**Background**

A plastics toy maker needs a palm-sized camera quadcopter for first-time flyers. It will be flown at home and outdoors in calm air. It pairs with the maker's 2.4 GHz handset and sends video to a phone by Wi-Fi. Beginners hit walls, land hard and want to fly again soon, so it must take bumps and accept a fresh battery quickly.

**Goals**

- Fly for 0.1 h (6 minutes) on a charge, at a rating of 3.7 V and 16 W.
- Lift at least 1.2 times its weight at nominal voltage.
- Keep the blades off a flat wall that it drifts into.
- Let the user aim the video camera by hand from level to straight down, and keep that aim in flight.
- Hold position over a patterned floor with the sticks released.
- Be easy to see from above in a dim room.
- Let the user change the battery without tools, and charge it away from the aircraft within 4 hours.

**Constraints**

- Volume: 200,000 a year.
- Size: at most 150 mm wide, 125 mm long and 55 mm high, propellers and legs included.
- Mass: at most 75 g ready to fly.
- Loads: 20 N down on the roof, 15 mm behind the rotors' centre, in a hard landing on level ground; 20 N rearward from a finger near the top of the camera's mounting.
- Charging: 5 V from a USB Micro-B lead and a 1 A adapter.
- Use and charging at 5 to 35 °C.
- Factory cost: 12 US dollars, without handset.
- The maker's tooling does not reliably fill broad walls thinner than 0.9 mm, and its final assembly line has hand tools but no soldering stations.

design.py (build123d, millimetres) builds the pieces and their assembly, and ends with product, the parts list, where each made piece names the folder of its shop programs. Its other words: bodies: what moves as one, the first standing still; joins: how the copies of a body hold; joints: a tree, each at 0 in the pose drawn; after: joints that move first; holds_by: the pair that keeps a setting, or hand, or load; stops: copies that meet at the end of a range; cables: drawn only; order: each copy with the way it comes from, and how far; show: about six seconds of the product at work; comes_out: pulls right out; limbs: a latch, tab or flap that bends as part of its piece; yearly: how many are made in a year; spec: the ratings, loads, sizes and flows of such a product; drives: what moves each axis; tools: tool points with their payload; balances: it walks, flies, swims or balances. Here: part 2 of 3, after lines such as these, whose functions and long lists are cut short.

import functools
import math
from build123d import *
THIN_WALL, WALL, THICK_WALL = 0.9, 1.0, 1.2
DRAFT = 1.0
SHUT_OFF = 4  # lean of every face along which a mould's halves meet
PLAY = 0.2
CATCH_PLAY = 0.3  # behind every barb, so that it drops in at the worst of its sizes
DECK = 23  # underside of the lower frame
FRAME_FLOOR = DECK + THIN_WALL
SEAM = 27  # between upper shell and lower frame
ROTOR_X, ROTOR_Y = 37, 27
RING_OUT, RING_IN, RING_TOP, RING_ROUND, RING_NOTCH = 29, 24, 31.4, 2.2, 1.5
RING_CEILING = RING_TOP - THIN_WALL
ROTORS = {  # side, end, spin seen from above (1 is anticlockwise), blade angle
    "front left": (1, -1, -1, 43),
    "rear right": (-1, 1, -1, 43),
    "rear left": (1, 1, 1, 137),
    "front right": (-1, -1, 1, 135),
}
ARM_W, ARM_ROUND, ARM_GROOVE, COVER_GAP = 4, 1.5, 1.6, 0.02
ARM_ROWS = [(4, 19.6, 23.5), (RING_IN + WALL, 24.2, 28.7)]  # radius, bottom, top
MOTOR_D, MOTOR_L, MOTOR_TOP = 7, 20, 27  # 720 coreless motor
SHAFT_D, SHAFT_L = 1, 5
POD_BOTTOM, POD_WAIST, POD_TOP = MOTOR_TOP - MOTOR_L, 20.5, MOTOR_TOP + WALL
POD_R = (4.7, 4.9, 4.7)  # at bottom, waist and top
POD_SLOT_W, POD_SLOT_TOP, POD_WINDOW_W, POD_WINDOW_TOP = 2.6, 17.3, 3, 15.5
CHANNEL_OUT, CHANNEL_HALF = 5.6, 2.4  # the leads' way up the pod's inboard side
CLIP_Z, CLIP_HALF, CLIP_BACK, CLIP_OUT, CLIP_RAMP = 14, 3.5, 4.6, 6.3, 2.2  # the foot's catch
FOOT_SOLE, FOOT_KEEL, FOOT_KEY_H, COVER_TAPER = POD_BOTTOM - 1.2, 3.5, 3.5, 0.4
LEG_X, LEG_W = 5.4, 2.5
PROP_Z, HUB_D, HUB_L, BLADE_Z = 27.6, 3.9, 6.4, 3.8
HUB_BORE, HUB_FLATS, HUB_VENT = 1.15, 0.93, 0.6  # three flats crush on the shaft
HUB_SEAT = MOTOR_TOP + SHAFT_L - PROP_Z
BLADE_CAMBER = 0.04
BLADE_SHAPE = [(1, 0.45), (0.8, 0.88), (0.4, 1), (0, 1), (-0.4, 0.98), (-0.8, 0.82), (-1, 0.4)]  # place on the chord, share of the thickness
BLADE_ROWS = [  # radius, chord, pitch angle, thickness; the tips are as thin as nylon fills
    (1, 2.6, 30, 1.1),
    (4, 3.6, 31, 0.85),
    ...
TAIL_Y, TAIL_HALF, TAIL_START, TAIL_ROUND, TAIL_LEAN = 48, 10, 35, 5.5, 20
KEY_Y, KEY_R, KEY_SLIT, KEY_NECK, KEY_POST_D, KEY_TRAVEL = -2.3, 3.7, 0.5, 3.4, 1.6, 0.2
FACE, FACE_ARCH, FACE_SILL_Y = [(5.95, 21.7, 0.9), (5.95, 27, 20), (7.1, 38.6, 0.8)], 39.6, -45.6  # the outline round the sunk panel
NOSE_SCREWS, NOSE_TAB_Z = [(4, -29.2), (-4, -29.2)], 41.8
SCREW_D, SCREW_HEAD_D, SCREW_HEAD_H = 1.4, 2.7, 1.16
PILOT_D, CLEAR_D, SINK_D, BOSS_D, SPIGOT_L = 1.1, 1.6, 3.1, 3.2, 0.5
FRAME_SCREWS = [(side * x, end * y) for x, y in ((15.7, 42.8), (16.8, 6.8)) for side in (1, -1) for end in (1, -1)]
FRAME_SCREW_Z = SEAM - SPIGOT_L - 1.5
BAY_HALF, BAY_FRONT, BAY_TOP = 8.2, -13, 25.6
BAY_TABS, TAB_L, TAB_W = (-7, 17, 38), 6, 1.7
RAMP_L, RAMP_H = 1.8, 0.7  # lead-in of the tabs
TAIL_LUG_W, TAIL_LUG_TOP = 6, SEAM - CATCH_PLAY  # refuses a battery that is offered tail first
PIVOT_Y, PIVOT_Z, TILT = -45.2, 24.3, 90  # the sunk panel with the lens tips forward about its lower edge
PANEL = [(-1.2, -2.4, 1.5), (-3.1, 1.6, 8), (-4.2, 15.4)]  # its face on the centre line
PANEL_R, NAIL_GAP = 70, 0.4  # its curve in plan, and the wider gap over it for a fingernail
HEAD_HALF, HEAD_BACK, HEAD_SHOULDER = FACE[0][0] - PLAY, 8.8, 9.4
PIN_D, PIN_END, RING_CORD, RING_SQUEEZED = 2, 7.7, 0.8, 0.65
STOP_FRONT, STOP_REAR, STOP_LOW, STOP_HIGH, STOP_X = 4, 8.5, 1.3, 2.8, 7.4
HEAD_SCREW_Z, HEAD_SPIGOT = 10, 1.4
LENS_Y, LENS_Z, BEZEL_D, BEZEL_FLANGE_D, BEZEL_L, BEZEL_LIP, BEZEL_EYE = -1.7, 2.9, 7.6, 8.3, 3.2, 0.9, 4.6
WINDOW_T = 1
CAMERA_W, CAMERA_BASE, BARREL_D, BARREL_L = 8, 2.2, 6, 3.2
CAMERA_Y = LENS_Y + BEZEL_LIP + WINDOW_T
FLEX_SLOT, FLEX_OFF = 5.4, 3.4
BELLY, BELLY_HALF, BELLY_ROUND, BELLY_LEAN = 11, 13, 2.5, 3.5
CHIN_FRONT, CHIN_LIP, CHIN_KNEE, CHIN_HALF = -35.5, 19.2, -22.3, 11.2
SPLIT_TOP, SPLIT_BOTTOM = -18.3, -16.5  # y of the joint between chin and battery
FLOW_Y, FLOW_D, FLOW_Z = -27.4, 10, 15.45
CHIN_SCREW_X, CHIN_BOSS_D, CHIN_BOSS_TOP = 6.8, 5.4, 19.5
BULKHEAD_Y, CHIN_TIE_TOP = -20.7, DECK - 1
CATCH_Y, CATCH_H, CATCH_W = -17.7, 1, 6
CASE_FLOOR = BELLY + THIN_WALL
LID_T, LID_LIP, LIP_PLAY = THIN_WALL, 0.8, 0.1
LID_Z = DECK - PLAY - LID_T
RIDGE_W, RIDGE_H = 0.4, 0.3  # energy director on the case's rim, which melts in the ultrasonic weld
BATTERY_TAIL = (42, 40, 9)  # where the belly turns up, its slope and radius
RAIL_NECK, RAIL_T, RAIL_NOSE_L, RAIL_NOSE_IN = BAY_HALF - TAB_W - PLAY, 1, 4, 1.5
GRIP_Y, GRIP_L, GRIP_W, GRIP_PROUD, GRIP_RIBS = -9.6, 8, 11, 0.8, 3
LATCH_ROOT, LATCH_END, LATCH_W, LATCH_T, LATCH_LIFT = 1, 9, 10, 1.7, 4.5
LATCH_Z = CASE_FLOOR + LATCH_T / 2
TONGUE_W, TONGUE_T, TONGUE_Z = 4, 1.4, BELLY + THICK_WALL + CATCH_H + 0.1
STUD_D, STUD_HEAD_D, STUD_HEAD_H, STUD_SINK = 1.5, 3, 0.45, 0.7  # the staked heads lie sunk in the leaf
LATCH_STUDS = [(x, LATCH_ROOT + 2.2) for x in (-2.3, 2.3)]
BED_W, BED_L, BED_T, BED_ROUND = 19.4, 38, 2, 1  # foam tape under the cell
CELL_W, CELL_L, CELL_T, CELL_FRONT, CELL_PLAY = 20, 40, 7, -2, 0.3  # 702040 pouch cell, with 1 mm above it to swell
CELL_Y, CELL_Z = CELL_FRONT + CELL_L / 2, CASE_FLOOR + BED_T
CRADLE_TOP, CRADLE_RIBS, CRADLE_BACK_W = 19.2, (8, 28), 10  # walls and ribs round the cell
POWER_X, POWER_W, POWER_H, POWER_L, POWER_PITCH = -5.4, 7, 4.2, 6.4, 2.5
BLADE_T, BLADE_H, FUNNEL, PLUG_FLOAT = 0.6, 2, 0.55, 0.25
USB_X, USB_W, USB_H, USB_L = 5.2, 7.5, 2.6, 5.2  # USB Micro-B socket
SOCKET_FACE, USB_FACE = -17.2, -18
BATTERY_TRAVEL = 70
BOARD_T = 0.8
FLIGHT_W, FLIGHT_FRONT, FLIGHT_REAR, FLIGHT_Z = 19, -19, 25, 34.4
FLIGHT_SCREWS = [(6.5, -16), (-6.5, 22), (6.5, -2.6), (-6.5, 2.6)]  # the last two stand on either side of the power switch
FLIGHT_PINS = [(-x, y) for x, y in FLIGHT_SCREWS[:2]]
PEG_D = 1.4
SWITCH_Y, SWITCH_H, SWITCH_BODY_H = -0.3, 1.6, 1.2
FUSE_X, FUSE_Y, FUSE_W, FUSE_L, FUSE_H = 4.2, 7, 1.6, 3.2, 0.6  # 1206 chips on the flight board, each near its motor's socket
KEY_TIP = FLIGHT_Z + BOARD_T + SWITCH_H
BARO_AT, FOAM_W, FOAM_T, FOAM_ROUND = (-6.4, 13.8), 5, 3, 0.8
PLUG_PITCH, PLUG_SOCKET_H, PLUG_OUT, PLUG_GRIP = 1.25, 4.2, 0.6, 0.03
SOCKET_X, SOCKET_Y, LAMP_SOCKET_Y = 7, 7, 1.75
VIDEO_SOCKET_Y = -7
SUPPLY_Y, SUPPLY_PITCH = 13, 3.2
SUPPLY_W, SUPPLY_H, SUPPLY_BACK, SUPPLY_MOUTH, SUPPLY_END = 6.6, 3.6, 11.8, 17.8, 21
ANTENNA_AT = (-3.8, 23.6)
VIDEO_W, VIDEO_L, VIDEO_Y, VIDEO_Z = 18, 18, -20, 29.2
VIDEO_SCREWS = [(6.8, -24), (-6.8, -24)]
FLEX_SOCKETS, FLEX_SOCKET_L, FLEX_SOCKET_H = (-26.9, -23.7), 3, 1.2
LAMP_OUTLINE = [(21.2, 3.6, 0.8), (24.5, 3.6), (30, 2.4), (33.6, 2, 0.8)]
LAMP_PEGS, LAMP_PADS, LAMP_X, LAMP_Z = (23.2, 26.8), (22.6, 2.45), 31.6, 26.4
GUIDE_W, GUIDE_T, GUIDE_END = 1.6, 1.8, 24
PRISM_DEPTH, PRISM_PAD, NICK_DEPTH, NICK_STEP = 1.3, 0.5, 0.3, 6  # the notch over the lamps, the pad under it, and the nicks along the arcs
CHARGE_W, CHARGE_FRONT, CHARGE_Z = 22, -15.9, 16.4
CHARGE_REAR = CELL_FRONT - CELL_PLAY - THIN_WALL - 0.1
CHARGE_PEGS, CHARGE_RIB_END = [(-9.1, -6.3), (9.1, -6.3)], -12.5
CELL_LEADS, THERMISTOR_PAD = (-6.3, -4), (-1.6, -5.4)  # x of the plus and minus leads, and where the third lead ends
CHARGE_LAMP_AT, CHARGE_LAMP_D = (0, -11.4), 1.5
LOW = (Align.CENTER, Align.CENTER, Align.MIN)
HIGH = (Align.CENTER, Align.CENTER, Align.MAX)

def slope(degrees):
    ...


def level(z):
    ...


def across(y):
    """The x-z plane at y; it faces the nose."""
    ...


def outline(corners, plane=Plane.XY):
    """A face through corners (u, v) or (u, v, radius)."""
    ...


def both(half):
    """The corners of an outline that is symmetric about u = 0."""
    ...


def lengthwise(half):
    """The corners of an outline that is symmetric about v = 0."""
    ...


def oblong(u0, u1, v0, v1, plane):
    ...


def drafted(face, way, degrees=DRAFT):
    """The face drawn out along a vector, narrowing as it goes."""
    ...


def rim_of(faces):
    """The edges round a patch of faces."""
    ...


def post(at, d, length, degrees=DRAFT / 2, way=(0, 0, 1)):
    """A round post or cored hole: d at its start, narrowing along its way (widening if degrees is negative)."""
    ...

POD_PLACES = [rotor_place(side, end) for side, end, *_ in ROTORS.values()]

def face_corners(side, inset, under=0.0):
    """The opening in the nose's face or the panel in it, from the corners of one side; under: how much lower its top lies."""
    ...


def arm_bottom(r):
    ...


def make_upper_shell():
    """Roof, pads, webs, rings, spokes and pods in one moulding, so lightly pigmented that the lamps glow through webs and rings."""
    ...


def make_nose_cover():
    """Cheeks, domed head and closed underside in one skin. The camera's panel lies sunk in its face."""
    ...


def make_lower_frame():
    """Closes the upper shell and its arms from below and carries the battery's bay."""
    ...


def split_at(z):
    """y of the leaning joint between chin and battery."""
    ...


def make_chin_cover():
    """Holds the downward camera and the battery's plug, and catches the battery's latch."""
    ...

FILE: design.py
@functools.cache
def make_motor_foot():
    """Shuts the motor into its pod, covers the leads and is the landing leg. Three keys stand in the pod's slots and two ears snap on."""
    low, top, cover, half = POD_R[0], POD_BOTTOM, CHANNEL_OUT - 0.1, CHANNEL_HALF - PLAY
    ear, tip, toe = CLIP_Z + CATCH_PLAY, arm_bottom(CHANNEL_OUT) - WALL, LEG_W / 2
    with BuildPart() as foot:
        revolve(outline([(0, FOOT_SOLE), (low - 0.1, FOOT_SOLE, 0.9), (low, top), (0, top)], Plane.XZ), Axis.Z)
        # Keel over the turn of the leads, which runs down into the leg and up into the cover with its ears
        keel = [(-2.6, FOOT_SOLE), (-0.3, FOOT_KEEL, 2), (LEG_X - toe - 0.6, FOOT_KEEL - 0.4, 1.5), (LEG_X - toe, 0, 1), (LEG_X + toe, 0, 1)]
        plate = [(cover + 1.3, top), (cover + 1.18, tip), (cover + 0.12, tip), (cover, top), (-2.6, top)]
        face = [(toe - 0.1, 0, 1), (half - COVER_TAPER - 0.05, FOOT_KEEL + 0.6, 3), (half - COVER_TAPER, top), (half, ear), (CLIP_HALF, ear), (CLIP_HALF, ear + 1.2), (ARM_W / 2, ear + 2.6), (ARM_W / 2 - 0.05, tip)]
        with BuildPart(mode=Mode.PRIVATE) as leg:
            extrude(outline(keel + plate, Plane.XZ), ARM_W, both=True)
            extrude(outline(both(face), Plane.YZ), 8, both=True, mode=Mode.INTERSECT)
        add(leg.part)
        # Keys that fill the mouths of the pod's slots and window
        for angle, width in ((0, POD_SLOT_W), (90, POD_WINDOW_W), (180, POD_SLOT_W)):
            mouth = width / 2 + (POD_SLOT_TOP - top) * slope(DRAFT) - 0.03
            key = both([(mouth, top), (mouth - 0.06, top + FOOT_KEY_H - 0.5), (mouth - 0.35, top + FOOT_KEY_H)])
            add(Solid.extrude(outline(key, across(MOTOR_D / 2 + 0.1)), (0, 0.8, 0)).rotate(Axis.Z, angle))
        # Room for the turn of the leads
        trough = [(0, top), (0.1, FOOT_KEEL + 1, 1.2), (cover - 0.05, FOOT_KEEL + 0.6, 1), (cover, top)]
        extrude(outline(trough, Plane.XZ), ARM_GROOVE / 2, both=True, mode=Mode.SUBTRACT)
    return foot.part


# Propellers


def blade_line(row, spin):
    """A blade's cambered mean line from leading to trailing edge, as (y, z)."""
    _, chord, pitch, _ = row
    y, z = spin * chord / 2 * math.cos(math.radians(pitch)), chord / 2 * math.sin(math.radians(pitch))
    return [(y * t, BLADE_Z + z * t + BLADE_CAMBER * chord * (1 - t * t)) for t, _ in BLADE_SHAPE]


def propeller(spin):
    sections = []
    for row in BLADE_ROWS:
        upper, lower = ([(row[0], y, z + way * share * row[3] / 2) for (y, z), (_, share) in zip(blade_line(row, spin), BLADE_SHAPE)] for way in (1, -1))
        edges = [Edge.make_spline(upper), Edge.make_line(upper[-1], lower[-1]), Edge.make_spline(lower[::-1]), Edge.make_line(lower[0], upper[0])]
        sections.append(Face(Wire(edges)))
    r, bore = HUB_D / 2, HUB_BORE / 2
    with BuildPart() as rotor:
        blade = loft(sections)
        add(blade.rotate(Axis.Z, 180))
        hub = [(0, 0), (r - 0.1, 0), (r, BLADE_Z - 1.3), (r, BLADE_Z + 1.3), (r - 0.05, HUB_L, 1), (0, HUB_L)]
        revolve(outline(hub, Plane.XZ), Axis.Z)
        with BuildSketch():
            Circle(bore)
            RegularPolygon(HUB_FLATS / 2, 3, major_radius=False, mode=Mode.INTERSECT)
        extrude(amount=HUB_SEAT, mode=Mode.SUBTRACT)
        revolve(outline([(0, 0), (bore + 0.15, 0), (HUB_VENT / 2, 0.7), (HUB_VENT / 2, HUB_L), (0, HUB_L)], Plane.XZ), Axis.Z, mode=Mode.SUBTRACT)
    return rotor.part


def make_propeller_cw():
    return propeller(-1)


def make_propeller_ccw():
    return propeller(1)


# Camera head, built about its pivot


def head_rim(inset):
    """The head's outline at the joint between its halves."""
    return outline([(x, z - PIVOT_Z, r) for x, z, r in face_corners(FACE, PLAY + inset, NAIL_GAP)], across(0))


def head_front_body(inset):
    """The panel, curved both ways, on a shallow rim."""
    (y0, z0, r0), (y1, z1, r1), (y2, z2) = PANEL
    side = [(y0 + inset, z0 - 0.01, r0), (y1 + inset, z1, r1), (y2 + inset, z2), (1, z2), (1, z0 - 0.01)]
    with BuildPart() as body:
        revolve(outline(side, Plane.YZ).rotate(Axis((0, PANEL_R, 0), (0, 0, 1)), -10), Axis((0, PANEL_R, 0), (0, 0, 1)), 20)
        add(drafted(head_rim(inset), (0, -6, 0), 0.6), mode=Mode.INTERSECT)
    return body.part


def head_back_body(inset):
    """A wedge that passes through the face's opening as it tips."""
    side = [(-1, -5), (HEAD_BACK - inset, -5), (HEAD_BACK - inset, HEAD_SHOULDER - inset / 2, 4 - inset), (-1, PANEL[2][1] + 0.8 - 1.2 * inset)]
    with BuildPart() as body:
        add(drafted(head_rim(inset), (0, HEAD_BACK + 1, 0), 0.6))
        extrude(outline(side, Plane.YZ), 10, both=True, mode=Mode.INTERSECT)
    return body.part


def lens_recess(grow=0.0):
    """The cone round the lens, down to the shoulder that the bezel's flange bears on."""
    r = (BEZEL_D + 0.1) / 2 + grow
    cone = [(0, -6), (r + 3.2, -6), (r, LENS_Y), (r, LENS_Y + WALL - grow), (0, LENS_Y + WALL - grow)]
    return Solid.revolve(outline(cone, level(LENS_Z)), 360, Axis((0, 0, LENS_Z), (0, 1, 0)))


def screw_well(grow, y):
    """The U in the head's back that its screw lies in."""
    r = SINK_D / 2 + grow
    return outline(both([(r, HEAD_SCREW_Z - r, r - 0.05), (r, 20)]), across(y))


def lug_land():
    """The strip of the head's flank that runs up to a stop lug, seen from the side."""
    flare = STOP_FRONT * slope(SHUT_OFF)
    return outline([(0, STOP_LOW - flare), (STOP_FRONT, STOP_LOW), (STOP_FRONT, STOP_HIGH), (0, STOP_HIGH + flare)], Plane.YZ.offset(HEAD_HALF - 0.5))


@functools.cache
def make_head_front():
    """The sunk panel of the nose, with the lens in a conical recess."""
    ahead = (0, -1, 0)
    with BuildPart() as front:
        add(head_front_body(0))
        with BuildPart(mode=Mode.PRIVATE) as room:
            add(head_front_body(WALL))
            add(post((0, 0, LENS_Z), BEZEL_FLANGE_D + 2 * THIN_WALL, 5, -DRAFT, ahead), mode=Mode.SUBTRACT)
            extrude(outline(both([(10, -5), (10, LENS_Z + 3.6), (3, LENS_Z + 4), (1.2, HEAD_SCREW_Z - 0.8)]), across(0)), 5, dir=ahead, mode=Mode.SUBTRACT)
        add(room.part, mode=Mode.SUBTRACT)
        add([lens_recess(), post((0, LENS_Y + WALL, LENS_Z), BEZEL_FLANGE_D + 0.1, 1, -DRAFT, (0, 1, 0))], mode=Mode.SUBTRACT)
        # Screw boss and the notches for the pins
        add(post((0, HEAD_SPIGOT, HEAD_SCREW_Z), BOSS_D, HEAD_SPIGOT + 3, -DRAFT, ahead))
        add(post((0, HEAD_SPIGOT, HEAD_SCREW_Z), PILOT_D, HEAD_SPIGOT + 2.9, 0.7, ahead), mode=Mode.SUBTRACT)
        with Locations(Plane.YZ):
            Cylinder(PIN_D / 2 + 0.05, 2 * PIN_END, mode=Mode.SUBTRACT)
    return front.part


@functools.cache
def make_head_back():
    """Holds the camera behind the panel, and carries the pins and stop lugs.."""
    astern, base = (0, 1, 0), CAMERA_Y + BARREL_L
    with BuildPart() as back:
        add(head_back_body(0))
        with BuildPart(mode=Mode.PRIVATE) as room:
            add(head_back_body(WALL))
            fillet(rim_of([f for f in room.faces() if f.normal_at().Y > 0.3]), WALL / 2)
        add(room.part, mode=Mode.SUBTRACT)
        # Ribs that hold the camera's base square and back the pins, and the wall round the screw's well
        with BuildPart(mode=Mode.PRIVATE) as inner:
            for low, high, front in ((-3, PIN_D / 2 + 0.8, 0), (LENS_Z + 1.8, LENS_Z + 3, base)):
                add(drafted(oblong(CAMERA_W / 2, HEAD_HALF + 1, low, high, across(HEAD_BACK)), (0, front - HEAD_BACK, 0), 0.6))
            mirror(about=Plane.YZ)
            add(drafted(screw_well(WALL + 0.2, 0), (0, HEAD_BACK, 0), -0.6))
            add(head_back_body(WALL / 2), mode=Mode.INTERSECT)
        add(inner.part)
        add(drafted(screw_well(0, HEAD_SPIGOT + WALL), (0, HEAD_BACK, 0), -0.6), mode=Mode.SUBTRACT)
        with Locations(across(0) * Location((0, HEAD_SCREW_Z))):
            CounterBoreHole(CLEAR_D / 2, (BOSS_D + PLAY + 0.1) / 2, HEAD_SPIGOT, 4)
        lead = LENS_Z - FLEX_OFF
        extrude(oblong(-FLEX_SLOT / 2, FLEX_SLOT / 2, lead - 0.6, lead + 0.8, across(HEAD_BACK - 2)), 3, dir=astern, mode=Mode.SUBTRACT)
        with BuildPart(mode=Mode.PRIVATE) as pins:
            r, root = PIN_D / 2, CAMERA_W / 2 + 0.15
            revolve(outline([(root, 0), (PIN_END, 0), (PIN_END, r - 0.3), (PIN_END - 0.3, r), (root, r)]), Axis.X)
            lug = [(HEAD_HALF - 0.5, STOP_FRONT), (STOP_X, STOP_FRONT), (STOP_X, STOP_REAR, 0.3), (HEAD_HALF - 0.5, STOP_REAR)]
            extrude(outline(lug, level(STOP_LOW)), STOP_HIGH - STOP_LOW, dir=(0, 0, 1))
            land = [(root, 0), (HEAD_HALF + 0.02, 0), (HEAD_HALF + 0.09, STOP_FRONT), (root, STOP_FRONT)]
            add(Solid.extrude(outline(land), (0, 0, 5)) & Solid.extrude(lug_land(), (1, 0, 0)))
            mirror(about=Plane.YZ)
        add(pins.part)
    return back.part


def make_lens_bezel():
    """Along z, from its face."""
    r, flange, bore = BEZEL_D / 2, BEZEL_FLANGE_D / 2, BARREL_D / 2 + 0.05
    section = [(BEZEL_EYE / 2 + 0.6, 0), (r, 0), (r, WALL), (flange, WALL), (flange, 2 * WALL), (r + 0.2, BEZEL_L), (bore + 0.2, BEZEL_L), (bore, BEZEL_L - 0.4), (bore, BEZEL_LIP), (BEZEL_EYE / 2, BEZEL_LIP), (BEZEL_EYE / 2, BEZEL_LIP - 0.4)]
    with BuildPart() as bezel:
        revolve(outline(section, Plane.XZ), Axis.Z)
    return bezel.part


def make_lens_window():
    """A flat clear disc."""
    with BuildPart() as window:
        Cylinder(BARREL_D / 2, WINDOW_T, align=LOW)
    return window.part


# Battery module, built where it sits


def battery_plan(inset, z):
    lean = (DECK - z) * slope(BELLY_LEAN)
    half, corner = BELLY_HALF - lean - inset, (TAIL_HALF - lean - inset / 2, TAIL_Y - lean - inset, TAIL_ROUND - inset)
    return outline(both([(half, split_at(z) + PLAY + inset), (half, TAIL_START + 2 - inset / 4, 18), corner]), level(z))


@functools.cache
def battery_body(inset):
    knee, angle, radius = BATTERY_TAIL
    floor, end = BELLY + inset, TAIL_Y + 2
    side = [(-20, DECK), (-20, floor), (knee - inset / 4, floor, radius - inset), (end, floor + (end - knee + inset / 4) * slope(angle)), (end, DECK)]
    with BuildPart() as body:
        loft([battery_plan(inset, BELLY - 1), battery_plan(inset, LID_Z)], ruled=True)
        extrude(outline(side, Plane.YZ), 15, both=True, mode=Mode.INTERSECT)
        rim = rim_of([f for f in body.faces() if f.normal_at().Z < -0.3])
        fillet([e for e in rim if e.center().Y > SPLIT_BOTTOM + 2], BELLY_ROUND - inset)
    return body.part


def tongue_notch():
    half = TONGUE_W / 2 + CATCH_PLAY
    return Solid.extrude(outline(both([(half, CASE_FLOOR), (half + 0.15, LID_Z)]), across(GRIP_Y - GRIP_L / 2 - 1)), (0, -5, 0))


def cradle():
    """Walls and ribs that stop the cell all round."""
    foot, half = CASE_FLOOR - 0.3, THIN_WALL / 2 + 0.08
    front, rear, gap = CELL_FRONT - CELL_PLAY - THIN_WALL / 2, CELL_FRONT + CELL_L + CELL_PLAY + THIN_WALL / 2, LATCH_W / 2 + CATCH_PLAY

    def wall(x0, x1, y0, y1, top=CRADLE_TOP):
        return drafted(oblong(x0, x1, y0, y1, level(foot)), (0, 0, top - foot), 0.6)

    with BuildPart() as walls:
        add(wall(gap, BELLY_HALF, front - half, front + half))
        add([wall(CELL_W / 2 + CELL_PLAY, BELLY_HALF, y - half, y + half) for y in CRADLE_RIBS])
        x = CHARGE_PEGS[1][0]
        add(wall(x - half, x + half, CHARGE_RIB_END, front, CHARGE_Z))
        x = CRADLE_BACK_W / 4
        add(wall(x - half, x + half, rear, TAIL_Y, CRADLE_TOP - 2))
        mirror(about=Plane.YZ)
        add(wall(-CRADLE_BACK_W / 2, CRADLE_BACK_W / 2, rear - half, rear + half))
        add(battery_body(WALL / 2), mode=Mode.INTERSECT)
    return walls.part


@functools.cache
def make_battery_case(as_moulded=False):
    """The belly of the aircraft behind the chin. Its two studs are heat-staked over the latch, and the ridge on its rim melts into the gap round the lid's lip."""
    floor = CASE_FLOOR
    with BuildPart() as case:
        add(battery_body(0))
        add(battery_body(THIN_WALL), mode=Mode.SUBTRACT)
        with BuildSketch(level(BELLY)):
            with Locations((0, GRIP_Y)):
                RectangleRounded(GRIP_W + 2 * PLAY, GRIP_L + 2 * PLAY, 1)
        extrude(amount=THIN_WALL, mode=Mode.SUBTRACT)
        add(tongue_notch(), mode=Mode.SUBTRACT)
        # Notches for the sockets
        for x, width in ((POWER_X, POWER_W), (USB_X, USB_W)):
            cut = both([(width / 2 + 0.1, CHARGE_Z + BOARD_T), (width / 2 + 0.2, LID_Z)])
            extrude(outline([(x + u, v) for u, v in cut], across(CHARGE_FRONT + 0.5)), 4, dir=(0, -1, 0), mode=Mode.SUBTRACT)
        add(cradle())
        fillet(case.edges(Select.NEW).filter_by_position(Axis.Y, CELL_FRONT + CELL_L, TAIL_Y), THIN_WALL / 2)
        # Posts and pegs for the board, studs for the latch
        add([post((x, y, CHARGE_Z), PEG_D + 0.4, CHARGE_Z - floor + 0.2, -DRAFT, (0, 0, -1)) for x, y in CHARGE_PEGS])
        add([post((x, y, CHARGE_Z), PEG_D, BOARD_T + 1, 3) for x, y in CHARGE_PEGS])
        with Locations(*((x, y, floor) for x, y in LATCH_STUDS)):
            Cylinder(STUD_D / 2, LATCH_T - STUD_SINK, align=LOW)
            with Locations((0, 0, LATCH_T - STUD_SINK)):
                d = STUD_D if as_moulded else STUD_HEAD_D
                Cylinder(d / 2, STUD_HEAD_H * (STUD_HEAD_D / d) ** 2, align=LOW)
        if as_moulded:
            rim = Wire(battery_plan(THIN_WALL / 2, LID_Z).edges().sort_by(Axis.Y)[1:])
            start = rim @ 0
            sweep(outline([(start.X - RIDGE_W / 2, LID_Z), (start.X + RIDGE_W / 2, LID_Z), (start.X, LID_Z + RIDGE_H)], across(start.Y)), rim)
        else:
            with BuildPart(mode=Mode.PRIVATE) as melt:
                extrude(battery_plan(THIN_WALL / 2, LID_Z), LID_LIP, dir=(0, 0, -1))
                extrude(battery_plan(THIN_WALL + LIP_PLAY, LID_Z), LID_LIP, dir=(0, 0, -1), mode=Mode.SUBTRACT)
                split(bisect_by=Plane((0, SOCKET_FACE + 0.8, 0), z_dir=(0, 1, 0)))
            add(melt.part)
    return case.part


@functools.cache
def make_battery_lid():
    """Closes the battery and carries the two rails that it hangs by."""
    top, tab, down = LID_Z + LID_T, DECK + WALL + 0.1, (0, 0, -1)
    with BuildPart() as lid:
        extrude(battery_plan(0, LID_Z), LID_T, dir=(0, 0, 1))
        chamfer(lid.edges().group_by(Axis.Z)[-1].sort_by(Axis.Y)[0], 0.4)
        with BuildPart(mode=Mode.PRIVATE) as lip:
            extrude(battery_plan(THIN_WALL + LIP_PLAY, LID_Z), LID_LIP, dir=down)
            extrude(battery_plan(THIN_WALL + LIP_PLAY + WALL, LID_Z), LID_LIP, dir=down, mode=Mode.SUBTRACT)
            extrude(oblong(-15, 15, -20, CHARGE_FRONT + 1, level(LID_Z)), LID_LIP, dir=down, mode=Mode.SUBTRACT)
        add(lip.part)
        # Rails with tapered noses, and the plate that closes the bay with its lug
        edge, tail, nose_end = BAY_HALF - PLAY - 0.05, TAIL_Y - CATCH_PLAY, BAY_FRONT + RAIL_NOSE_L
        rail = [(RAIL_NECK - WALL, top), (RAIL_NECK, top), (RAIL_NECK, tab), (edge, tab), (edge, tab + RAIL_T), (RAIL_NECK - WALL + 0.05, tab + RAIL_T)]
        with BuildPart(mode=Mode.PRIVATE) as rails:
            extrude(outline(rail, across(BAY_FRONT)), tail - BAY_FRONT, dir=(0, 1, 0))
            extrude(outline([(edge - RAIL_NOSE_IN, BAY_FRONT), (edge, BAY_FRONT), (edge, nose_end)], level(tab)), RAIL_T, dir=(0, 0, 1), mode=Mode.SUBTRACT)
            extrude(outline([(BAY_FRONT, tab), (nose_end, tab), (BAY_FRONT, tab + RAMP_H)], Plane.YZ.offset(RAIL_NECK)), TAB_W, dir=(1, 0, 0), mode=Mode.SUBTRACT)
            mirror(about=Plane.YZ)
        add(rails.part)
        extrude(oblong(-RAIL_NECK + 0.5, RAIL_NECK - 0.5, top, tab + RAIL_T, across(tail)), THICK_WALL, dir=(0, -1, 0))
        add(drafted(oblong(-TAIL_LUG_W / 2, TAIL_LUG_W / 2, tail - THICK_WALL, tail, level(tab + RAIL_T)), (0, 0, TAIL_LUG_TOP - tab - RAIL_T)))
        # Tab over the charging socket, stop over the latch's tongue, and posts that keep the board in
        front, lift = split_at(LID_Z) + PLAY + 0.2, math.radians(LATCH_LIFT)
        stop = LATCH_Z + (LATCH_ROOT - front) * math.tan(lift) + (TONGUE_Z + TONGUE_T - LATCH_Z) / math.cos(lift)
        left, right, sill = POWER_X + POWER_W / 2 + PLAY, USB_X - USB_W / 2 - PLAY, CHARGE_Z + BOARD_T + USB_H + CATCH_PLAY
        tab = [(left, LID_Z), (left + 0.1, stop), (right - 0.1, stop), (right - 0.05, sill), (USB_X + USB_W / 2 - 0.05, sill), (USB_X + USB_W / 2, LID_Z)]
        extrude(outline(tab, across(front)), THICK_WALL, dir=(0, 1, 0))
        for x, y in CHARGE_PEGS:
            add(post((x, y, LID_Z), 3.7, LID_Z - CHARGE_Z - BOARD_T - PLAY, 0.6, down))
            add(post((x, y, CHARGE_Z + BOARD_T), PEG_D + PLAY, 3.5), mode=Mode.SUBTRACT)
        # Wall between the cell and the board's edge, and the hole that the charge lamp is seen through
        wall = oblong(THERMISTOR_PAD[0] + 0.6, LATCH_W / 2 + 0.1, CHARGE_REAR + 0.03, CELL_FRONT - CELL_PLAY + 0.07, level(LID_Z))
        add(drafted(wall, (0, 0, CHARGE_Z - 1.4 - LID_Z), 0.6))
        with Locations((*CHARGE_LAMP_AT, top)):
            Hole(CHARGE_LAMP_D / 2, LID_T)
    return lid.part


def bed_corners():
    """A U round the latch's leaf."""
    gap, rear = LATCH_W / 2 + CATCH_PLAY, CELL_FRONT + BED_L
    return both([(x, y, BED_ROUND) for x, y in ((gap, LATCH_END + 0.6), (gap, CELL_FRONT), (BED_W / 2, CELL_FRONT), (BED_W / 2, rear))])


def make_cell_bed():
    """Double-sided foam tape that holds and cushions the cell."""
    with BuildPart() as bed:
        extrude(outline(bed_corners()), BED_T, dir=(0, 0, 1))
    return bed.part


@functools.cache
def make_battery_latch():
    """A leaf with the ribbed thumb grip; its barb drops behind the chin's catch."""
    floor, face = CASE_FLOOR, BELLY - GRIP_PROUD
    front, sill, top, hook = GRIP_Y - GRIP_L / 2, BELLY + THICK_WALL + 0.05, TONGUE_Z + TONGUE_T, CATCH_Y - CATCH_PLAY
    with BuildPart() as latch:
        # Leaf and tongue
        extrude(oblong(-LATCH_W / 2, LATCH_W / 2, GRIP_Y, LATCH_END, level(floor)), LATCH_T, dir=(0, 0, 1))
        barb = [(hook, TONGUE_Z), (hook, sill), (hook - 0.35, sill), (hook - 1.7, TONGUE_Z + 0.2), (hook - 1.7, top)]
        tongue = [(front + 1, floor), (front - 1.8, floor), (front - 2.8, TONGUE_Z), *barb, (front - 2.2, top), (front - 1, floor + LATCH_T), (front + 1, floor + LATCH_T)]
        extrude(outline(tongue, Plane.YZ), TONGUE_W / 2, both=True)
        with BuildSketch(level(face)):
            with Locations((0, GRIP_Y)):
                RectangleRounded(GRIP_W, GRIP_L, 0.8)
        extrude(amount=floor + LATCH_T - face)
        chamfer(latch.faces().sort_by(Axis.Z)[0].edges(), 0.3)
        pocket = (GRIP_W - TONGUE_W) / 2 - WALL
        with Locations(*((side * (TONGUE_W + pocket) / 2, GRIP_Y, floor + LATCH_T) for side in (1, -1))):
            Box(pocket, GRIP_L - 2 * WALL, 2.2, align=HIGH, mode=Mode.SUBTRACT)
        with Locations((0, GRIP_Y, face)):
            with GridLocations(0, 1.6, 1, GRIP_RIBS + 1):
                Box(GRIP_W - 2.4, 0.7, 0.4, align=LOW, mode=Mode.SUBTRACT)
        with Locations(*((x, y, floor + LATCH_T) for x, y in LATCH_STUDS)):
            CounterBoreHole((STUD_D + 0.1) / 2, (STUD_HEAD_D + PLAY) / 2, STUD_SINK, LATCH_T)
    return latch.part

# Lamps and boards


@functools.cache
def make_light_guide():
    """A square notch over the lamps turns their light along the guide, and nicks under both arcs throw it up into the rings.."""
    top, middle = RING_CEILING, (RING_OUT + RING_IN) / 2
    under, join = top - GUIDE_T, 96
    with BuildPart() as guide:
        r0, r1 = middle - GUIDE_W / 2, middle + GUIDE_W / 2
        section = outline([(r0, under), (r1, under), (r1, top - 0.1, 0.6), (r0, top - 0.1, 0.6)], Plane.XZ)
        axis = Axis((ROTOR_X, -ROTOR_Y, 0), (0, 0, 1))
        revolve(Location(axis.position, GUIDE_END) * section, axis, join - GUIDE_END)
        nick = Solid.extrude(outline([(-NICK_DEPTH, under), (NICK_DEPTH, under), (0, under + NICK_DEPTH)], Plane.YZ.offset(r0 - 0.2)), (GUIDE_W + 0.4, 0, 0))
        add([Location(axis.position, angle) * nick for angle in range(GUIDE_END + NICK_STEP, 80, NICK_STEP)], mode=Mode.SUBTRACT)
        mirror(about=Plane.XZ)
        stem = [(LAMP_PEGS[0] - 1.9, 1.9, 0.8), (LAMP_PEGS[1] + 1.5, 1.9), (ROTOR_X - 2, 1.2), (ROTOR_X + 2, 1.2)]
        extrude(outline(lengthwise(stem), level(under)), GUIDE_T, dir=(0, 0, 1))
        with BuildSketch(level(under)):
            SlotCenterPoint((sum(LAMP_PEGS) / 2, 0), (LAMP_PEGS[1], 0), 3.6)
        extrude(amount=LAMP_Z + BOARD_T - under)
        extrude(oblong(LAMP_X - 1, LAMP_X + 1, -1.4, 1.4, level(under)), PRISM_PAD, dir=(0, 0, -1))
        extrude(outline([(LAMP_X - PRISM_DEPTH, top), (LAMP_X, top - PRISM_DEPTH), (LAMP_X + PRISM_DEPTH, top)], Plane.XZ), 3, both=True, mode=Mode.SUBTRACT)
        with Locations(*((x, 0, top) for x in LAMP_PEGS)):
            Hole((PEG_D + 0.1) / 2, 5)
    return guide.part


def lamp_corners():
    return lengthwise(LAMP_OUTLINE)


def flight_corners():
    return both([(FLIGHT_W / 2, FLIGHT_FRONT, 1.5), (FLIGHT_W / 2, FLIGHT_REAR, 1.5)])


def charge_corners():
    return both([(CHARGE_W / 2, CHARGE_FRONT, 1), (CHARGE_W / 2, CHARGE_REAR, 1)])


def board(corners, holes):
    with BuildPart() as plate:
        extrude(outline(corners), BOARD_T, dir=(0, 0, 1))
        with Locations(*holes):
            Hole(CLEAR_D / 2)
    return plate.part


def make_flight_board():
    return board(flight_corners(), FLIGHT_SCREWS + FLIGHT_PINS)


def make_lamp_board():
    return board(lamp_corners(), [(x, 0) for x in LAMP_PEGS])


def make_charge_board():
    return board(charge_corners(), CHARGE_PEGS)


def make_foam_pad():
    """Shields the barometer from draughts, and presses each camera into its seat."""
    with BuildPart() as pad:
        with BuildSketch():
            RectangleRounded(FOAM_W, FOAM_W, FOAM_ROUND)
        extrude(amount=FOAM_T)
    return pad.part


# Bought parts


def make_motor():
    """Can, fixed magnet and end cap; the shaft points along +z from the front face."""
    r, bore = MOTOR_D / 2, SHAFT_D / 2 + 0.02
    section = [(bore, 0), (r - 0.3, 0), (r, -0.3), (r, -MOTOR_L), (0, -MOTOR_L), (0, 0.8 - MOTOR_L), (bore, 0.8 - MOTOR_L), (bore, 2 - MOTOR_L), (r - 0.3, 2 - MOTOR_L), (r - 0.3, -1), (r - 1.1, -1), (r - 1.1, 4.5 - MOTOR_L), (bore, 4.5 - MOTOR_L)]
    with BuildPart() as can:
        revolve(outline(section, Plane.XZ), Axis.Z)
    return can.part


def make_motor_rotor():
    """Shaft, commutator and cup winding."""
    r, shaft = MOTOR_D / 2, SHAFT_D / 2
    section = [(0, SHAFT_L), (shaft - 0.1, SHAFT_L), (shaft, SHAFT_L - 0.1), (shaft, 4.4 - MOTOR_L), (r - 0.9, 4.4 - MOTOR_L), (r - 0.9, -1.6), (r - 0.5, -1.6), (r - 0.5, 3.4 - MOTOR_L), (0.9, 3.4 - MOTOR_L), (0.9, 2.1 - MOTOR_L), (shaft, 2.1 - MOTOR_L), (shaft, 0.9 - MOTOR_L), (0, 0.9 - MOTOR_L)]
    with BuildPart() as rotor:
        revolve(outline(section, Plane.XZ), Axis.Z)
    return rotor.part


def make_screw(length):
    r, head = SCREW_D / 2, SCREW_HEAD_D / 2
    with BuildPart() as screw:
        revolve(outline([(0, -length), (0.15, -length), (r, 0.8 * SCREW_D - length), (r, 0), (head, 0), (head, 0.67), (0.95, SCREW_HEAD_H), (0, SCREW_HEAD_H)], Plane.XZ), Axis.Z)
        with Locations((0, 0, SCREW_HEAD_H)):
            Box(1.5, 0.35, 0.6, align=HIGH, mode=Mode.SUBTRACT)
            Box(0.35, 1.5, 0.6, align=HIGH, mode=Mode.SUBTRACT)
    return screw.part


def make_friction_ring():
    with BuildPart() as ring:
        Torus((PIN_D + RING_CORD) / 2, RING_CORD / 2)
    return ring.part


def make_camera():
    """Looks along -z from the origin."""
    with BuildPart() as camera:
        Cylinder(BARREL_D / 2, BARREL_L, align=LOW)
        Cone(1.6, 0.8, 0.6, align=LOW, mode=Mode.SUBTRACT)
        with Locations((0, 0, BARREL_L)):
            Box(CAMERA_W, CAMERA_W, CAMERA_BASE, align=LOW)
    return camera.part


def make_video_board():
    with BuildPart() as module:
        with Locations((0, VIDEO_Y, 0)):
            Box(VIDEO_W, VIDEO_L, BOARD_T, align=LOW)
        with Locations(*VIDEO_SCREWS):
            Hole(CLEAR_D / 2)
        with Locations((-1, VIDEO_Y + 0.5, BOARD_T)):
            Box(7, 7, 1, align=LOW)
        with Locations(*((0, y, 0) for y in FLEX_SOCKETS)):
            Box(FLEX_SLOT + 2, FLEX_SOCKET_L, FLEX_SOCKET_H, align=HIGH)
    return module.part


def make_cell():
    with BuildPart() as cell:
        Box(CELL_W, CELL_L, CELL_T, align=LOW)
        fillet(cell.edges().filter_by(Axis.Y), 1.5)
    return cell.part


def make_battery_socket():
    """Its mouth is at y = 0 and faces -y; each slot opens in a funnel."""
    with BuildPart() as socket:
        Box(POWER_W, POWER_L, POWER_H, align=(Align.CENTER, Align.MIN, Align.MIN))
        for x in (POWER_PITCH / 2, -POWER_PITCH / 2):
            half, low, high = BLADE_T / 2, (POWER_H - BLADE_H) / 2 - PLAY, (POWER_H + BLADE_H) / 2 + PLAY
            slot = [oblong(x - half - grow, x + half + grow, low - grow, high + grow, across(y)) for y, grow in ((0, FUNNEL), (1, 0), (POWER_L - 1.5, 0))]
            loft(slot, ruled=True, mode=Mode.SUBTRACT)
    return socket.part


def make_battery_plug():
    """Two pointed blades in a body whose neck floats in the bulkhead; y = 0 is the bulkhead's middle."""
    high, face, tip = DECK - CHARGE_Z - BOARD_T - PLAY, 2.4, SOCKET_FACE - BULKHEAD_Y + 4
    with BuildPart() as plug:
        neck = POWER_W / 2 - 1.1
        extrude(outline(both([(POWER_W / 2, -1.5), (POWER_W / 2, -0.6), (neck, -0.6), (neck, 0.6), (POWER_W / 2, 0.6), (POWER_W / 2, face)])), high, dir=(0, 0, 1))
        for x in (POWER_PITCH / 2, -POWER_PITCH / 2):
            half, low, top = BLADE_T / 2, (POWER_H - BLADE_H) / 2, (POWER_H + BLADE_H) / 2
            loft([oblong(x - half + less, x + half - less, low + less, top - less, across(y)) for y, less in ((face, 0), (tip - 0.6, 0), (tip, 0.2))], ruled=True)
    return plug.part


def supply_section(y, grow=0.0):
    """The supply plug, keyed by its two bevelled corners, under a board at z = 0."""
    half, top, low = SUPPLY_W / 2 - 0.5 + grow, grow - 0.5, 0.5 - SUPPLY_H - grow
    return outline(both([(half - 0.7, low), (half, low + 0.7), (half, top)]), across(y))


def make_supply_socket():
    """It lies under the flight board, with its mouth toward the tail."""
    with BuildPart() as socket:
        extrude(oblong(-SUPPLY_W / 2, SUPPLY_W / 2, -SUPPLY_H, 0, across(SUPPLY_BACK)), SUPPLY_MOUTH - SUPPLY_BACK, dir=(0, 1, 0))
        extrude(supply_section(SUPPLY_Y + 1), SUPPLY_MOUTH - SUPPLY_Y, dir=(0, 1, 0), mode=Mode.SUBTRACT)
    return socket.part


def make_supply_plug():
    with BuildPart() as plug:
        extrude(supply_section(SUPPLY_Y + 1, PLUG_GRIP / 2), SUPPLY_END - SUPPLY_Y - 1, dir=(0, 1, 0))
    return plug.part


def make_usb_socket():
    """Its mouth is at y = 0 and faces -y."""
    with BuildPart() as socket:
        extrude(outline(both([(USB_W / 2 - 0.9, 0), (USB_W / 2, 1), (USB_W / 2, USB_H, 0.4)]), Plane.XZ), USB_L, dir=(0, 1, 0))
        extrude(outline(both([(2.7, 0.35), (3.45, 1.15), (3.45, 2.2)]), Plane.XZ), 3.5, dir=(0, 1, 0), mode=Mode.SUBTRACT)
        extrude(oblong(-2.5, 2.5, 1.3, 1.9, across(0.8)), 2.8, dir=(0, 1, 0))
    return socket.part


def plug_section(ways, grow=0.0):
    """A 1.25 mm plug, keyed by its two bevelled corners."""
    half = (ways - 1) * PLUG_PITCH / 2 + 1 + grow
    return outline(both([(half - 0.5, -1.1 - grow), (half, -0.6 - grow), (half, 1.1 + grow)]))


def make_socket(ways):
    with BuildPart() as socket:
        Box((ways - 1) * PLUG_PITCH + 3, 3.2, PLUG_SOCKET_H, align=LOW)
        extrude(level(1) * plug_section(ways), PLUG_SOCKET_H, dir=(0, 0, 1), mode=Mode.SUBTRACT)
    return socket.part


def make_plug(ways):
    with BuildPart() as plug:
        extrude(level(1) * plug_section(ways, PLUG_GRIP / 2), PLUG_SOCKET_H + PLUG_OUT - 1, dir=(0, 0, 1))
    return plug.part


def make_motor_fuse():
    with BuildPart() as chip:
        Box(FUSE_W, FUSE_L, FUSE_H, align=LOW)
    return chip.part


def make_switch():
    with BuildPart() as body:
        Box(3, 2.5, SWITCH_BODY_H, align=LOW)
        with Locations((0, 0, SWITCH_BODY_H)):
            Hole(0.8, 0.7)
    return body.part


def make_switch_button():
    with BuildPart() as button:
        with Locations((0, 0, SWITCH_H)):
            Cylinder(0.75, SWITCH_H - SWITCH_BODY_H + 0.7 - KEY_TRAVEL, align=HIGH)
    return button.part


# Places

PIVOT = Location((0, PIVOT_Y, PIVOT_Z))
AHEAD = Location((0, 0, 0), (-90, 0, 0))  # z toward the tail, for what looks ahead
UNDER = Location((0, 0, 0), (180, 0, 0))  # for what goes in from below
SIDES = [Location(), Location((0, 0, 0), 180)]
MOTOR_SOCKETS = [(side * SOCKET_X, end * SOCKET_Y) for side, end, *_ in ROTORS.values()]
LAMP_SOCKETS = [(SOCKET_X, LAMP_SOCKET_Y), (-SOCKET_X, -LAMP_SOCKET_Y)]
SOCKET_PLACES = [Location((x, y, FLIGHT_Z), math.copysign(90, y)) * UNDER for x, y in MOTOR_SOCKETS]
SOCKET_PLACES += [Location((x, y, FLIGHT_Z), math.copysign(90, -x)) * UNDER for x, y in LAMP_SOCKETS]
VIDEO_SOCKET = Location((0, VIDEO_SOCKET_Y, FLIGHT_Z)) * UNDER
SWITCH_PLACE = Location((0, SWITCH_Y, FLIGHT_Z + BOARD_T))


def propeller_places(hand):
    return [Location((side * ROTOR_X, end * ROTOR_Y, PROP_Z), angle) for side, end, spin, angle in ROTORS.values() if spin == hand]


if __name__ == "__main__":
    foot, motor, rotor, cw, ccw = make_motor_foot(), make_motor(), make_motor_rotor(), make_propeller_cw(), make_propeller_ccw()
    long_screw, short_screw, ring, camera = make_screw(5), make_screw(4), make_friction_ring(), make_camera()
    guide, lamp, socket, plug, foam = make_light_guide(), make_lamp_board(), make_socket(2), make_plug(2), make_foam_pad()
    motor_fuse = make_motor_fuse()
    on_charge_board = CHARGE_Z + BOARD_T
    assembly = Compound(children=[
        Location() * make_upper_shell(),  # Upper shell-1
        Location() * make_lower_frame(),  # Lower frame-1
        Location() * make_chin_cover(),  # Chin cover-1
        Location() * make_nose_cover(),  # Nose cover-1
        *[place * foot for place in POD_PLACES],  # Motor foot
        *[place * Location((0, 0, MOTOR_TOP)) * motor for place in POD_PLACES],  # Motor
        *[place * Location((0, 0, MOTOR_TOP)) * rotor for place in POD_PLACES],  # Motor rotor
        *[place * cw for place in propeller_places(-1)],  # Propeller CW
        *[place * ccw for place in propeller_places(1)],  # Propeller CCW
        PIVOT * make_head_front(),  # Head front-1
        PIVOT * make_head_back(),  # Head back-1
        PIVOT * Location((0, LENS_Y, LENS_Z)) * AHEAD * make_lens_bezel(),  # Lens bezel-1
        PIVOT * Location((0, LENS_Y + BEZEL_LIP, LENS_Z)) * AHEAD * make_lens_window(),  # Lens window-1
        PIVOT * Location((0, CAMERA_Y, LENS_Z)) * AHEAD * camera,  # Front camera-1
        PIVOT * Location((0, HEAD_SPIGOT + WALL, HEAD_SCREW_Z)) * AHEAD * long_screw,  # Head screw-1
        *[PIVOT * side * Location((HEAD_HALF + RING_SQUEEZED / 2, 0, 0), (0, 90, 0)) * ring for side in SIDES],  # Friction ring
        Location((0, FLOW_Y, FLOW_Z)) * camera,  # Flow camera-1
        Location((0, 0, VIDEO_Z)) * make_video_board(),  # Video board-1
        Location((0, 0, FLIGHT_Z)) * make_flight_board(),  # Flight board-1
        SWITCH_PLACE * make_switch(),  # Power switch-1
        SWITCH_PLACE * make_switch_button(),  # Switch button-1
        *[Location((side * FUSE_X, end * FUSE_Y, FLIGHT_Z + BOARD_T)) * motor_fuse for side, end, *_ in ROTORS.values()],  # Motor fuse
        Location((*BARO_AT, FLIGHT_Z + BOARD_T)) * foam,  # Foam pad-1
        PIVOT * Location((0, CAMERA_Y + BARREL_L + CAMERA_BASE, LENS_Z)) * AHEAD * foam,  # Foam pad-2
        Location((0, FLOW_Y, FLOW_Z + BARREL_L + CAMERA_BASE)) * foam,  # Foam pad-3
        *[place * socket for place in SOCKET_PLACES],  # Lead socket
        *[place * plug for place in SOCKET_PLACES],  # Lead plug
        VIDEO_SOCKET * make_socket(4),  # Video socket-1
        VIDEO_SOCKET * make_plug(4),  # Video plug-1
        Location((0, 0, FLIGHT_Z)) * make_supply_socket(),  # Supply socket-1
        Location((0, 0, FLIGHT_Z)) * make_supply_plug(),  # Supply plug-1
        *[side * guide for side in SIDES],  # Light guide
        *[side * Location((0, 0, LAMP_Z)) * lamp for side in SIDES],  # Lamp board
        Location((POWER_X, BULKHEAD_Y, on_charge_board)) * make_battery_plug(),  # Battery plug-1
        Location() * make_battery_case(),  # Battery case-1
        Location() * make_battery_lid(),  # Battery lid-1
        Location() * make_battery_latch(),  # Battery latch-1
        Location((0, 0, CASE_FLOOR)) * make_cell_bed(),  # Cell bed-1
        Location((0, CELL_Y, CELL_Z)) * make_cell(),  # Cell-1
        Location((0, 0, CHARGE_Z)) * make_charge_board(),  # Charge board-1
        Location((POWER_X, SOCKET_FACE, on_charge_board)) * make_battery_socket(),  # Battery socket-1
        Location((USB_X, USB_FACE, on_charge_board)) * make_usb_socket(),  # USB socket-1
        *[Location((x, y, FRAME_SCREW_Z)) * UNDER * long_screw for x, y in FRAME_SCREWS],  # Frame screw
        *[Location((x, y, FLIGHT_Z)) * UNDER * short_screw for x, y in FLIGHT_SCREWS],  # Board screw
        *[Location((x, y, VIDEO_Z)) * UNDER * short_screw for x, y in VIDEO_SCREWS],  # Board screw
        *[Location((side * CHIN_SCREW_X, FLOW_Y, CHIN_BOSS_TOP - SPIGOT_L - WALL)) * UNDER * long_screw for side in (1, -1)],  # Chin screw
        *[Location((x, y, NOSE_TAB_Z)) * UNDER * short_screw for x, y in NOSE_SCREWS],  # Nose screw
    ])


def lead(d, finish, corners, bodies=("airframe", "airframe")):
    """A cable from corner to corner, bent at each to three and a bit diameters or more."""
    points, radius = [Vector(c) for c in corners], max(3.1 * d, 0.7)
    ways = [(b - a).normalized() for a, b in zip(points, points[1:])]
    through = [(points[0], ways[0])]
    for point, before, after in zip(points[1:], ways, ways[1:]):
        back = radius * slope(before.get_angle(after) / 2)
        through += [(at, way) for at, way in ((point - before * back, before), (point + after * back, after)) if (at - through[-1][0]).dot(way) > 0.15]
    if (points[-1] - through[-1][0]).dot(ways[-1]) < 0.15:
        through.pop()
    through.append((points[-1], ways[-1]))
    return {"d": d, "finish": finish, "through": [[bodies[k > 0], [round(v, 2) for v in at], [round(v, 3) for v in way]] for k, (at, way) in enumerate(through)]}


def motor_leads():
    """Down out of the end cap, up beside the can, along the arm, and on either side of the screw's boss to the plug.
    Red and white are plus: they go to pin 1, VBAT, which is the pin nearer the board's middle."""
    (r0, _, top0), (r1, _, top1) = ARM_ROWS
    groove = lambda r: top0 + (top1 - top0) * (r - r0) / (r1 - r0) - WALL - 0.5
    mouth, turn, run, leads = FLIGHT_Z - PLUG_SOCKET_H - PLUG_OUT, POD_BOTTOM - 1.9, SEAM + 0.5, []
    boss_x, boss_y = FRAME_SCREWS[4]
    for place, (x, y), (side, end, spin, _) in zip(POD_PLACES, MOTOR_SOCKETS, ROTORS.values()):
        for way, colour in zip((side * end, -side * end), ("red", "blue") if spin > 0 else ("white", "black")):
            path = [(0.8, POD_BOTTOM), (0.8, turn), (4.6, turn), (4.6, groove(4.6)), (RING_IN + 1.55, groove(RING_IN + 1.55))]
            corners = [(place * Location((u, way * 0.35, z))).position for u, z in path]
            past = [(boss_x - 3, boss_y + 2.4)] if way * side * end < 0 else [(boss_x + 2.4, boss_y - 2.4), (boss_x - 2, boss_y - 2.4)]
            pin = y - side * way * PLUG_PITCH / 2
            leads.append(lead(0.6, f"{colour} plastic", [*corners, *((side * u, end * v, run) for u, v in past), (x + side * 3.5, pin, run), (x, pin, run), (x, pin, mouth)]))
    return leads


def lamp_leads():
    """The right side is the left side turned half round, so that each red lead joins VBAT to the board's plus pad."""
    (pad_x, pad_y), mouth, low, high = LAMP_PADS, FLIGHT_Z - PLUG_SOCKET_H - PLUG_OUT, FRAME_FLOOR + 1, SEAM + 0.8
    leads = []
    for side in SIDES:
        for way, colour in ((1, "red"), (-1, "black")):
            pin = LAMP_SOCKET_Y + way * PLUG_PITCH / 2
            path = [(pad_x, way * pad_y, LAMP_Z), (pad_x, way * pad_y, low), (SOCKET_X + 6, pin, low), (SOCKET_X + 3.5, pin, high), (SOCKET_X, pin, high), (SOCKET_X, pin, mouth)]
            leads.append(lead(0.4, f"{colour} plastic", [(side * Location(at)).position for at in path]))
    return leads


def supply_leads():
    """Battery plug to supply plug with a service loop in the tail, cell to blade socket, thermistor to charge board, and flight board to video board."""
    run, mouth, on_board, leads = SEAM + 0.6, FLIGHT_Z - PLUG_SOCKET_H - PLUG_OUT, CHARGE_Z + BOARD_T, []
    level_with_plug = FLIGHT_Z - SUPPLY_H / 2
    for way, colour in ((1, "red"), (-1, "black")):
        x, y, pin, out = POWER_X - way * POWER_PITCH / 2, BULKHEAD_Y + 1.4, way * SUPPLY_PITCH / 2, way * 0.75
        loop = [(-4.3 - out, -11, run), (-4.3 - out, 42 + out, run), (5.8 + out, 42 + out, run + 0.4), (5.8 + out, 31, run + 3), (pin, SUPPLY_END + 3, level_with_plug)]
        leads.append(lead(1.3, f"{colour} plastic", [(x, y, DECK), (x, y, run), *loop, (pin, SUPPLY_END, level_with_plug)]))
    (pad_x, pad_y), tab, module = THERMISTOR_PAD, on_board + 2.9, ("battery", "battery")
    for x, colour in zip(CELL_LEADS, ("red", "black")):
        leads.append(lead(1.3, f"{colour} plastic", [(x, CELL_FRONT, tab), (x, SOCKET_FACE + POWER_L, tab)], module))
    leads.append(lead(0.5, "white plastic", [(pad_x, CELL_FRONT, tab), (pad_x, pad_y, tab), (pad_x, pad_y, on_board)], module))
    for k, colour in enumerate(("red", "black", "yellow", "white")):
        x, y = (k - 1.5) * PLUG_PITCH, VIDEO_Y + VIDEO_L / 2 - 1.2
        leads.append(lead(0.5, f"{colour} plastic", [(x, VIDEO_SOCKET_Y, mouth), (x, VIDEO_SOCKET_Y, run - 0.2), (x, y, run - 0.2), (x, y, VIDEO_Z)]))
    return leads


def signal_leads():
    """The flat leads of both cameras, with slack for tilting and folds for opening the belly, and the two quarter-wave antennas."""
    top, under, back = VIDEO_Z + BOARD_T, VIDEO_Z - FLEX_SOCKET_H / 2, PIVOT_Y + CAMERA_Y + BARREL_L + CAMERA_BASE
    fore, aft, wall = FLEX_SOCKETS[0] - FLEX_SOCKET_L / 2, FLEX_SOCKETS[1] + FLEX_SOCKET_L / 2, CHIN_FRONT + 2
    low = PIVOT_Z + LENS_Z - FLEX_OFF
    hump = [(back, low), (PIVOT_Y + HEAD_BACK, low), (wall, SEAM - 0.5), (wall, SEAM + 9), (fore - 1.2, SEAM + 9), (fore - 1.2, under), (fore, under)]
    start, rear, ahead, fold = FLOW_Y + FLEX_OFF, BAY_FRONT - 2, fore - 2, 1.4
    folds = [(start, under - 3 * fold), (rear, under - 3 * fold), (rear, under - 2 * fold), (ahead, under - 2 * fold), (ahead, under - fold), (rear, under - fold), (rear, under)]
    front = lead(0.2, "amber plastic", [(0, y, z) for y, z in hump], ("camera head", "airframe"))
    flow = lead(0.2, "amber plastic", [(0, y, z) for y, z in [(start, FLOW_Z + BARREL_L + CAMERA_BASE), *folds, (aft, under)]])
    (x, y), z = ANTENNA_AT, FLIGHT_Z + BOARD_T
    radio = lead(0.5, "white plastic", [(x, y, z), (x, y, z + 2.3), (-5, y + 18, z - 1.4), (6.5, y + 18, z - 1.4)])
    wifi = lead(0.5, "grey plastic", [(-4, VIDEO_Y + 6, top), (-4, VIDEO_Y + 6, top + 2), (-4, VIDEO_Y - 3, top + 2), (-4, VIDEO_Y - 7, top + 8.5), (8, VIDEO_Y - 7, top + 8.5)])
    return [front, flow, radio, wifi]


def copies(name, count, first=1):
    return [f"{name}-{k}" for k in range(first, first + count)]


def made(name, material, finish, **flags):
    return name, {"folder": name.lower().replace(" ", "_"), "material": material, "finish": finish, **flags}


def bought(name, what, material, finish, grams):
    return name, {"bought": what, "material": material, "finish": finish, "grams": grams}


GREY, BLACK = "#a9a8ad plastic", "#1e1e20 plastic"
GLOWING_GREY = "#a9a8ad diffusing plastic"  # the same grey with less pigment, which lets the lamps through
# Each motor's switch drives it one way only: motors 1 and 2 are clockwise (white and black leads), 3 and 4 anticlockwise (red and blue).
MOTOR_NAME = "720 coreless DC motor 3.7 V 2 A 55000 rpm, in sets of two CW and two CCW"
SWITCH_NAME = "tactile switch 3 x 2.5 mm 50 mA"
PROPELLERS = copies("Propeller CW", 2) + copies("Propeller CCW", 2)
FROM_BELOW, FROM_ABOVE, FROM_TAIL, FROM_NOSE = [0, 0, -1], [0, 0, 1], [0, 1, 0], [0, -1, 0]

product = {
    "name": "Mini camera quadcopter",
    "yearly": 200000,
    "pieces": dict([
        made("Upper shell", "ABS", GLOWING_GREY),
        made("Lower frame", "ABS", GLOWING_GREY),
        made("Chin cover", "ABS", GREY),
        made("Nose cover", "ABS", GREY),
        made("Motor foot", "PP", GREY),
        made("Propeller CW", "PA6", BLACK),
        made("Propeller CCW", "PA6", BLACK),
        made("Head front", "ABS", GREY),
        made("Head back", "ABS", GREY),
        made("Lens bezel", "ABS", BLACK),
        made("Lens window", "PC", "clear"),
        made("Battery case", "ABS", GREY, set=True),
        made("Battery lid", "ABS", GREY),
        made("Battery latch", "acetal (POM)", GREY),
        made("Light guide", "PC", "clear"),
        made("Flight board", "FR4", "green plastic"),
        made("Lamp board", "FR4", "green plastic"),
        made("Charge board", "FR4", "green plastic"),
        made("Foam pad", "foam", "black foam"),
        made("Cell bed", "foam", "black foam"),
        bought("Motor", MOTOR_NAME, "steel", "blackened steel", 2.6),
        bought("Motor rotor", MOTOR_NAME, "steel", "steel", 0.6),
        bought("Front camera", "1080p camera module 8 x 8 mm with flat lead", "plastic", BLACK, 0.4),
        bought("Flow camera", "optical flow camera module 8 x 8 mm with flat lead", "plastic", BLACK, 0.4),
        bought("Video board", "Wi-Fi video module for two cameras 3.7 V 0.9 W", "FR4", "red plastic", 1.6),
        bought("Cell", "702040 lithium polymer cell 3.7 V 500 mAh 20C with protection circuit and thermistor", "lithium polymer", "aluminium", 10.5),
        bought("Power switch", SWITCH_NAME, "plastic", "nickel", 0.03),
        bought("Switch button", SWITCH_NAME, "plastic", BLACK, 0.01),
        bought("Motor fuse", "1206 slow chip fuse 2.5 A", "FR4", "white plastic", 0.01),
        bought("Lead socket", "1.25 mm board socket 2 ways 2.5 A", "PA6", "white plastic", 0.05),
        bought("Lead plug", "1.25 mm lead plug 2 ways 2.5 A", "PA6", "white plastic", 0.03),
        bought("Video socket", "1.25 mm board socket 4 ways 2 A", "PA6", "white plastic", 0.08),
        bought("Video plug", "1.25 mm lead plug 4 ways 2 A", "PA6", "white plastic", 0.05),
        bought("Supply socket", "3.2 mm right-angle board socket 2 ways 10 A", "PA6", "white plastic", 0.15),
        bought("Supply plug", "3.2 mm lead plug 2 ways 10 A", "PA6", "white plastic", 0.15),
        bought("Battery socket", "2.5 mm blade socket 2 ways 10 A", "PA6", BLACK, 0.3),
        bought("Battery plug", "2.5 mm blade plug 2 ways 10 A", "PA6", BLACK, 0.3),
        bought("USB socket", "USB Micro-B socket 5 V 1 A", "steel", "nickel", 0.2),
        ("Friction ring", {"bought": "ORING 2x0.8", "material": "rubber NBR"}),
        ("Frame screw", {"bought": "TAPPING 1.4x5"}),
        ("Chin screw", {"bought": "TAPPING 1.4x5"}),
        ("Head screw", {"bought": "TAPPING 1.4x5"}),
        ("Nose screw", {"bought": "TAPPING 1.4x4"}),
        ("Board screw", {"bought": "TAPPING 1.4x4"}),
    ]),
    "bodies": {
        "airframe": ["Upper shell-1"],
        **{f"{name} rotor": [f"Motor rotor-{k + 1}", PROPELLERS[k]] for k, name in enumerate(ROTORS)},
        "camera head": ["Head front-1", "Head back-1", "Lens bezel-1", "Lens window-1", "Front camera-1", "Foam pad-2", "Head screw-1", *copies("Friction ring", 2)],
        "switch button": ["Switch button-1"],
        "battery": ["Battery case-1", "Battery lid-1", "Battery latch-1", "Cell bed-1", "Cell-1", "Charge board-1", "Battery socket-1", "USB socket-1"],
    },
    "joins": [
        *([f"Motor-{k}", "Upper shell-1", "press"] for k in range(1, 5)),
        *([name, "Upper shell-1", "snap"] for name in copies("Motor foot", 4)),
        *([name, f"Motor rotor-{k + 1}", "press"] for k, name in enumerate(PROPELLERS)),
        *([name, "Flight board-1", "solder"] for name in [*copies("Lead socket", 6), "Video socket-1", "Supply socket-1", "Power switch-1", *copies("Motor fuse", 4)]),
        *([f"Lead plug-{k}", f"Lead socket-{k}", "press"] for k in range(1, 7)),
        ["Video plug-1", "Video socket-1", "press"],
        ["Supply plug-1", "Supply socket-1", "press"],
        *([f"Foam pad-{k}", name, "glue"] for k, name in enumerate(("Upper shell-1", "Front camera-1", "Flow camera-1"), 1)),
        ["Battery case-1", "Battery latch-1", "stake"],
        ["Cell bed-1", "Battery case-1", "glue"],
        ["Cell-1", "Cell bed-1", "glue"],
        ["Battery lid-1", "Battery case-1", "weld"],
        ["Battery socket-1", "Charge board-1", "solder"],
        ["USB socket-1", "Charge board-1", "solder"],
    ],
    "joints": [
        *({"name": name, "type": "hinge", "on": "airframe", "moves": f"{name} rotor", "at": [side * ROTOR_X, end * ROTOR_Y, MOTOR_TOP], "axis": [0, 0, 1]} for name, (side, end, *_) in ROTORS.items()),
        {"name": "camera tilt", "type": "hinge", "on": "airframe", "moves": "camera head", "at": [0, PIVOT_Y, PIVOT_Z], "axis": [1, 0, 0], "range": [0, TILT], "holds_by": ["Friction ring-1", "Nose cover-1"]},
        {"name": "power switch", "type": "slide", "on": "airframe", "moves": "switch button", "at": [0, SWITCH_Y, KEY_TIP], "axis": [0, 0, -1], "range": [0, KEY_TRAVEL]},
        {"name": "battery slide", "type": "slide", "on": "airframe", "moves": "battery", "at": [0, 0, DECK + WALL], "axis": [0, 1, 0], "range": [0, BATTERY_TRAVEL], "comes_out": True, "after": {"battery latch": LATCH_LIFT}, "holds_by": ["Battery latch-1", "Chin cover-1"]},
    ],
